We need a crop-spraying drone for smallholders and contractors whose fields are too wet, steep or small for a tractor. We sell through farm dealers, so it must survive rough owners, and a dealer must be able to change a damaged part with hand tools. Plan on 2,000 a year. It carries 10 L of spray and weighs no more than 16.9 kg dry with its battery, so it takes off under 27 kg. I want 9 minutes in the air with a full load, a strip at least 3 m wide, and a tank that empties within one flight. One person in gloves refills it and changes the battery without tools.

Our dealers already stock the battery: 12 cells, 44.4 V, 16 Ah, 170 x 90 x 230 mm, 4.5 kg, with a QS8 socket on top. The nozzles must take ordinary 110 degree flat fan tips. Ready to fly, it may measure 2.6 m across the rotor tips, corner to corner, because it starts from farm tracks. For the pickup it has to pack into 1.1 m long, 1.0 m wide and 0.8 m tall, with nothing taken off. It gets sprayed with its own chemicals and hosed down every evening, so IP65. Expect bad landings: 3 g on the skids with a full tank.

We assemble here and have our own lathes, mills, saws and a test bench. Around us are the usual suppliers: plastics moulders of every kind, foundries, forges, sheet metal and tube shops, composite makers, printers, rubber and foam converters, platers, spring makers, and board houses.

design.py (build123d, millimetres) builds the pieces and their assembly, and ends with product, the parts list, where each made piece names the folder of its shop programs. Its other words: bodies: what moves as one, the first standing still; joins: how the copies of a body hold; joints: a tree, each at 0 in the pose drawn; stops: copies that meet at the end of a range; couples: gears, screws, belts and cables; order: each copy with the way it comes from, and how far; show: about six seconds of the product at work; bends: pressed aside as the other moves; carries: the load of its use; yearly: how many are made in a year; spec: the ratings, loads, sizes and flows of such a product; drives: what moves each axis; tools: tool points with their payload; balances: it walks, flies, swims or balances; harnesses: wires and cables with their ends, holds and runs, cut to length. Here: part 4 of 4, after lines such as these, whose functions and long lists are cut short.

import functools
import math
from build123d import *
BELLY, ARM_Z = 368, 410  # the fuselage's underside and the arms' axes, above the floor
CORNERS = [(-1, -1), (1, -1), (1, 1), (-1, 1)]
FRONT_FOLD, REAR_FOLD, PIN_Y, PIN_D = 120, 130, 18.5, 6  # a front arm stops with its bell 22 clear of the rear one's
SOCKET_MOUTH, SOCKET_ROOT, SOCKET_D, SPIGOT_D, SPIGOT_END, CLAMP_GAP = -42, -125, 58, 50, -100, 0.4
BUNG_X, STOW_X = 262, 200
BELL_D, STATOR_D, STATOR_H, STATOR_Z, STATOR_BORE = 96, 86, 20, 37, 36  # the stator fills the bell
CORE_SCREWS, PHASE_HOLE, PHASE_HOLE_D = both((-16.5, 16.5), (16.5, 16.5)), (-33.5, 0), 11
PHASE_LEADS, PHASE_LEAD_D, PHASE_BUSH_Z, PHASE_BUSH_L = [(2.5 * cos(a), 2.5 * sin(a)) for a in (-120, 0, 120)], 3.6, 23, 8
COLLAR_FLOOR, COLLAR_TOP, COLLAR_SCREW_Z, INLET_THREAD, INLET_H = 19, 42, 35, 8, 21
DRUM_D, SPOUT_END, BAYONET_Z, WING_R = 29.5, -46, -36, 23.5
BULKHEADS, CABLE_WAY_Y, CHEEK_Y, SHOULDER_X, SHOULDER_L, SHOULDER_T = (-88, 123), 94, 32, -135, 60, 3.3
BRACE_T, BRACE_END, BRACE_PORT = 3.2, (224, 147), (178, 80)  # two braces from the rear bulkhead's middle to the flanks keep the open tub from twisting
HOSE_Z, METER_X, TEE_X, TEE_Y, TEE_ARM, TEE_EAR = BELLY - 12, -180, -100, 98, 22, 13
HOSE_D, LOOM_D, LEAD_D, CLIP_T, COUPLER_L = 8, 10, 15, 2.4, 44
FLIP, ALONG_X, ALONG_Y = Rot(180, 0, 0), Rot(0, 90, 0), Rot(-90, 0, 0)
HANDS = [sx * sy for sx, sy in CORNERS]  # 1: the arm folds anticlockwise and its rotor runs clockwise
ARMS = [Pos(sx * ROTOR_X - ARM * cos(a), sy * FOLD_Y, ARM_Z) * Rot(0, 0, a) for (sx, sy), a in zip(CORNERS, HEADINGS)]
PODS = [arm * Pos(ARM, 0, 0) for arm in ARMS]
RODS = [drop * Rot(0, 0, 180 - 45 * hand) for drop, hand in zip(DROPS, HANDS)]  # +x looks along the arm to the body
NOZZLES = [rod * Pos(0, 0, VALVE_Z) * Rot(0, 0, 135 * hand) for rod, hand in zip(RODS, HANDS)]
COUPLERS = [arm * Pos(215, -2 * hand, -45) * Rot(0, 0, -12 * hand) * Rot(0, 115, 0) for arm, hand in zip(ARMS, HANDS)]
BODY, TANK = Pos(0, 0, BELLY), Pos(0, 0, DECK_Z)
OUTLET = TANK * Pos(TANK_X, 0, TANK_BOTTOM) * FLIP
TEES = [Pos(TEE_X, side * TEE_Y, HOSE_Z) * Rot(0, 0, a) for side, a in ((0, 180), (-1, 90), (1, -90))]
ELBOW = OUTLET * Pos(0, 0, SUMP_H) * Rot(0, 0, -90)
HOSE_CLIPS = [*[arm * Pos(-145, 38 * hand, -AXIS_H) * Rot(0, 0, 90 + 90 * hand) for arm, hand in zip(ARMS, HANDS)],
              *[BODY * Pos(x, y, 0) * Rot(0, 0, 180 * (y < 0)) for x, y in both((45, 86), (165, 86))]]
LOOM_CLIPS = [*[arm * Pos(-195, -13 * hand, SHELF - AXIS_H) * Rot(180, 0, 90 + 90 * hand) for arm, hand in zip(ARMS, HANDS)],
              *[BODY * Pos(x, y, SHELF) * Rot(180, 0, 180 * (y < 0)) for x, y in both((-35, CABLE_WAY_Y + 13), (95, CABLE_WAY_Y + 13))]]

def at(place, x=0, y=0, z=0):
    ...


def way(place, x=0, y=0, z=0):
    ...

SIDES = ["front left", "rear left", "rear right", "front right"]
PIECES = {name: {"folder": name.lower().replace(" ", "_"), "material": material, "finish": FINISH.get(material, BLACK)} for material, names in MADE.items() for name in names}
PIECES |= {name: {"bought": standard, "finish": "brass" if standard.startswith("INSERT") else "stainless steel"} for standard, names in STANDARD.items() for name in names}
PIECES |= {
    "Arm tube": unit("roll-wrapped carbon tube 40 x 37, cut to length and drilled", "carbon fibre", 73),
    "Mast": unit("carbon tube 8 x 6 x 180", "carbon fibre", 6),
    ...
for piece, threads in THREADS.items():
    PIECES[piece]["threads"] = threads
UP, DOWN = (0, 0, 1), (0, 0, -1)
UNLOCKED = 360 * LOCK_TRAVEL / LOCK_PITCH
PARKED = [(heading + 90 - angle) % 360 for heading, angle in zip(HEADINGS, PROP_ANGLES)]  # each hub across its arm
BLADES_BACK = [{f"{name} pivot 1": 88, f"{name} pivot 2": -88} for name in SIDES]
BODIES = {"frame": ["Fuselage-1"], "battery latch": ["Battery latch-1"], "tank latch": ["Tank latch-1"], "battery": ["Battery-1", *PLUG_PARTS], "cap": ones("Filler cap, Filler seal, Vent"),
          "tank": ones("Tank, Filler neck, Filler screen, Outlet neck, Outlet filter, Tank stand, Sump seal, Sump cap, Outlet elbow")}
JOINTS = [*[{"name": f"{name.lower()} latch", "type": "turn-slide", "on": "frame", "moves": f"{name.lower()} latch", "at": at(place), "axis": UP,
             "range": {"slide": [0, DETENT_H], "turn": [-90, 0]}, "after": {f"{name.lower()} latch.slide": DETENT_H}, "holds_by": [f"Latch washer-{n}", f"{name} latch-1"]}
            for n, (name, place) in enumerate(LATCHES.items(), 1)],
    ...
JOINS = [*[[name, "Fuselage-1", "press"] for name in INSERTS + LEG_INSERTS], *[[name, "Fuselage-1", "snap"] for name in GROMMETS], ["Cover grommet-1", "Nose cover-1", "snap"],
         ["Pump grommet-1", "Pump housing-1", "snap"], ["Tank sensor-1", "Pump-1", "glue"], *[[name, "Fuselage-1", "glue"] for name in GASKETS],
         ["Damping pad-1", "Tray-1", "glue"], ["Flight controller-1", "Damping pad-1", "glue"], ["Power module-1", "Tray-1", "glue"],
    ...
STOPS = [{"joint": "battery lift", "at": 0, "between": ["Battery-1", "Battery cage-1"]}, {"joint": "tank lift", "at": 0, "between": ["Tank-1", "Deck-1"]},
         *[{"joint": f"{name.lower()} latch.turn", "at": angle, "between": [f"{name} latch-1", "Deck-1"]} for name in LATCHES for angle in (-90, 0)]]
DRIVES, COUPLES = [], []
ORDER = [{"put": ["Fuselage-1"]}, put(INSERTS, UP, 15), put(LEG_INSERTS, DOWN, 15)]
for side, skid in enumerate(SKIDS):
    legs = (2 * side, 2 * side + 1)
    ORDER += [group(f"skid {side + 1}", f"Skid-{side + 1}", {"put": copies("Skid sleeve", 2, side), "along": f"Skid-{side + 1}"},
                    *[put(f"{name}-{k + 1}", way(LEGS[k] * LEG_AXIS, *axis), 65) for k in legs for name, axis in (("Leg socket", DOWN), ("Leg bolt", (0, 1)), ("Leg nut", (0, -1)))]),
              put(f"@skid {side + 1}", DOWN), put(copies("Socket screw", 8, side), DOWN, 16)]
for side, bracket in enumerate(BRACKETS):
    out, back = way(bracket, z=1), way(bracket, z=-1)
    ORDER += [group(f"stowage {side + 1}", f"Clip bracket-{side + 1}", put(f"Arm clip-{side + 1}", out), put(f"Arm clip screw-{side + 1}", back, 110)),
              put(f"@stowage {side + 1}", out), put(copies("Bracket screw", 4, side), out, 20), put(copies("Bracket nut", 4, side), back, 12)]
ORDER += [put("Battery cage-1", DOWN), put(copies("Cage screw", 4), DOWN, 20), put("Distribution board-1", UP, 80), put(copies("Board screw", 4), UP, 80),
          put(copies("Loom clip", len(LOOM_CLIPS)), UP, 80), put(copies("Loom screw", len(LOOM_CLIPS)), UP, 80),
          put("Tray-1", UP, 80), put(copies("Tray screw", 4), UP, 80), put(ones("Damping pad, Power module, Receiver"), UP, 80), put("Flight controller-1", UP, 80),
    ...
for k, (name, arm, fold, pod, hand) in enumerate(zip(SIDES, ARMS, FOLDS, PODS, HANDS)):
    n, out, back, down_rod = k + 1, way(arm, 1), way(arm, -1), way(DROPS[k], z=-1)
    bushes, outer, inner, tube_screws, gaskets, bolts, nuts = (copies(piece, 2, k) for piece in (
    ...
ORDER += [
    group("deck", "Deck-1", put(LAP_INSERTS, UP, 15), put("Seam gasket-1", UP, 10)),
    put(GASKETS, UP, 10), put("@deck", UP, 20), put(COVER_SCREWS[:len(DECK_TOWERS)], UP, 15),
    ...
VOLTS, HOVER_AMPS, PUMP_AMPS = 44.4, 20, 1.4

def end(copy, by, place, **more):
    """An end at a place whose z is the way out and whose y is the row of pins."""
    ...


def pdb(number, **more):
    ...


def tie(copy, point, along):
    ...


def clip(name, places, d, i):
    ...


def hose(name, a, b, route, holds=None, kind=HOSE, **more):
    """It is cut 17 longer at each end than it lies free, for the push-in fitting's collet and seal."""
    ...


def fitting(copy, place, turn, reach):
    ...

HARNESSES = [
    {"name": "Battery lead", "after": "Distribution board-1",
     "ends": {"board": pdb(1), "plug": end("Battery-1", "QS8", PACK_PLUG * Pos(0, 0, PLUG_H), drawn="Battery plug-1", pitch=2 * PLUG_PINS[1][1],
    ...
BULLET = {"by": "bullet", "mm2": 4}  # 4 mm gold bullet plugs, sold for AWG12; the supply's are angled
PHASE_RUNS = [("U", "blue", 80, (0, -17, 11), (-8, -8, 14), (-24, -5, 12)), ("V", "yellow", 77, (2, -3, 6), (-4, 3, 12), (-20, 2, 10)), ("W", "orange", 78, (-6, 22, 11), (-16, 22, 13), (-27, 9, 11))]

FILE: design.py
for k, ((sx, sy), arm, pod, rod, hand) in enumerate(zip(CORNERS, ARMS, PODS, RODS, HANDS)):
    n, side = k + 1, int(sy > 0)
    stations = {"waist": 4 + side, "hip": 6 + side, "root": k} if sx > 0 else {"root": k}
    if sx > 0:
        power, signal = ([length, (-120, sy * 56, z), (BULKHEADS[0], sy * CABLE_WAY_Y, 400), "waist"] for length, z in ((155, 430), (140, 415)))
        trunk = ["waist", 131, "hip", 190, (BULKHEADS[1], sy * CABLE_WAY_Y, 393), (BRACE_PORT[0], sy * BRACE_PORT[1], ARM_Z - 5), (230, sy * 76, 392)]
        # A rear hose passes under its fold
        route = [124, "waist", 120.5, "hip", 132, "root", 314, at(arm, -90, 20 * hand, -48), at(arm, 0, 0, -48), at(arm, 80, -6 * hand, -38), "tube", 38]
        tube_tie = tie(f"Arm tube-{n}", at(arm, 160, 3 * hand, -24.2), way(arm, 1))
    else:
        power, signal = ([length, (-182, sy * 58, z), "root"] for length, z in ((125, 430), (110, 415)))
        trunk = []
        # A front hose bows over its fold
        route = [122, "root", 356, at(arm, -90, 44 * hand, -22), at(arm, -20, 36 * hand, 24), at(arm, 60, 36 * hand, 16), "tube", 38]
        tube_tie = tie(f"Arm tube-{n}", at(arm, 163, 14 * hand, -20.5), way(arm, 1, -0.35 * hand, -0.3))
    HARNESSES += [
        {"name": f"Arm {n}", "after": f"Lock sleeve-{n}",
         "ends": {"power": pdb(1 + n, keyed="cut to reach only its own corner"), "signal": pdb(5 + n, keyed="cut to reach only its own corner"),
                  "supply": {"board": f"Speed controller-{n}", "ref": "J1", **BULLET, "exit": way(arm, -1)}, "throttle": {"board": f"Speed controller-{n}", "ref": "J3"}},
         "holds": {**{name: clip("Loom", LOOM_CLIPS, LOOM_D, i) for name, i in stations.items()},
                   "bung": {"by": f"Cable bung-{n}", "at": at(arm, BUNG_X), "along": way(arm, 1), "after": f"Cable bung-{n}"}},
         "runs": [["power", *power], ["signal", *signal], {"via": [*trunk, "root", 505, at(arm, SOCKET_ROOT), at(arm, -72, 12 * hand), at(arm), "bung"], "cover": "braid"},
                  ["bung", 37, "supply"], ["bung", 65, at(pod, -44, -10, 4), at(pod, -32, -22, 6), "throttle"]],
         "wires": [[f"VARM{n}>VBAT", "power.2", "supply.1", "AWG12 silicone red", HOVER_AMPS], ["GND", "power.1", "supply.2", "AWG12 silicone black", HOVER_AMPS],
                   [f"THROTTLE{n}>THROTTLE", "signal.1", "throttle.1", "AWG26 silicone white", 0.01], ["GND", "signal.2", "throttle.2", "AWG26 silicone black", 0.01]]},
        *[{"name": f"Phase {phase}{n}", "after": f"@pod {n}",
           "ends": {"board": {"board": f"Speed controller-{n}", "ref": f"J{5 + i}", **BULLET},
                    "motor": end(f"Stator-{n}", "lead", pod * Pos(*PHASE_HOLE, STATOR_Z - 3) * Pos(*PHASE_LEADS[i]) * FLIP)},
           "runs": [["board", length, *[at(pod, *point) for point in points], "motor"]], "wires": [[phase, "board.1", "motor.1", f"AWG14 silicone {colour}", 22]]}
          for i, (phase, colour, length, *points) in enumerate(PHASE_RUNS)],
        {"name": f"Lamp {n}", "after": f"@lamp {n}",
         "ends": {"a": {"board": f"Speed controller-{n}", "ref": "J4"}, "b": {"board": f"Lamp board-{n}", "ref": "J1", "out": way(arm, -1)}},
         "runs": [["a", 50, at(pod, 37, 10, 4), "b"]], "wires": [["+12V", "a.1", "b.1", "AWG28 red", 0.05], ["GND", "a.2", "b.2", "AWG28 black", 0.05]]},
        hose(f"Arm hose {n}", fitting(f"Tee-{side + 2}", TEES[side + 1], 90 * hand, TEE_ARM), end(f"Coupler-{n}", "fitting", COUPLERS[k] * FLIP * Pos(0, 0, COUPLER_L / 2)),
             route, {**{name: clip("Hose", HOSE_CLIPS, HOSE_D, i) for name, i in stations.items()}, "tube": tube_tie}),
        hose(f"Nozzle hose {n}", end(f"Coupler-{n}", "fitting", COUPLERS[k] * Pos(0, 0, COUPLER_L / 2)), end(f"Inlet fitting-{n}", "fitting", NOZZLES[k] * Pos(0, 0, COLLAR_FLOOR + INLET_H)),
             [260, at(rod, 30, 0, -58), at(rod, 8, 0, -90), at(rod, 0, 0, -125)])]

SHOW = [{"light": True, "seconds": 0.5},
        {"move": {f"{name} rotor": PARKED[k] - 2880 * HANDS[k] for k, name in enumerate(SIDES)}, "seconds": 4, "steady": True},
        {"move": {f"{name} lock.turn": UNLOCKED for name in SIDES} | {joint: angle for pair in BLADES_BACK for joint, angle in pair.items()}, "seconds": 1},
        {"move": {"rear left fold": REAR_FOLD, "rear right fold": REAR_FOLD}, "seconds": 1},
        {"move": {"front left fold": FRONT_FOLD, "front right fold": FRONT_FOLD}, "seconds": 1},
        {"move": {"filler cap": 2160}, "seconds": 1}]

product = {
    "name": "Agricultural spraying quadcopter, 10 L", "yearly": 2000, "pieces": PIECES, "bodies": BODIES, "joins": JOINS, "joints": JOINTS, "couples": COUPLES, "stops": STOPS,
    "bends": [["Arm clip-1", "Arm tube-2"], ["Arm clip-2", "Arm tube-3"]], "drives": DRIVES, "balances": True,
    "tools": [{"on": "Tank-1", "at": at(TANK), "payload_kg": 10}], "carries": [{"on": ["Tank-1"], "newtons": 100}],
    "order": ORDER, "harnesses": HARNESSES, "show": SHOW,
    "spec": {"grams": 16900, "volts": 44.4, "watts": 3700, "ip": 65, "run_hours": 0.15,
             "loads": [{"on": f"Motor core-{n}", "newtons": 150, "way": UP} for n in (1, 2)],
             "flows": [{"of": "water", "bar": 3.5, "in": at(NOZZLES[0], z=COLLAR_FLOOR + INLET_H - 2), "out": at(NOZZLES[0], z=SPOUT_END - 6), "bore": 2},
                       {"of": "water", "bar": 0.05, "in": at(OUTLET, z=-60), "out": at(ELBOW, 27, 0, 21), "bore": 3}]}}
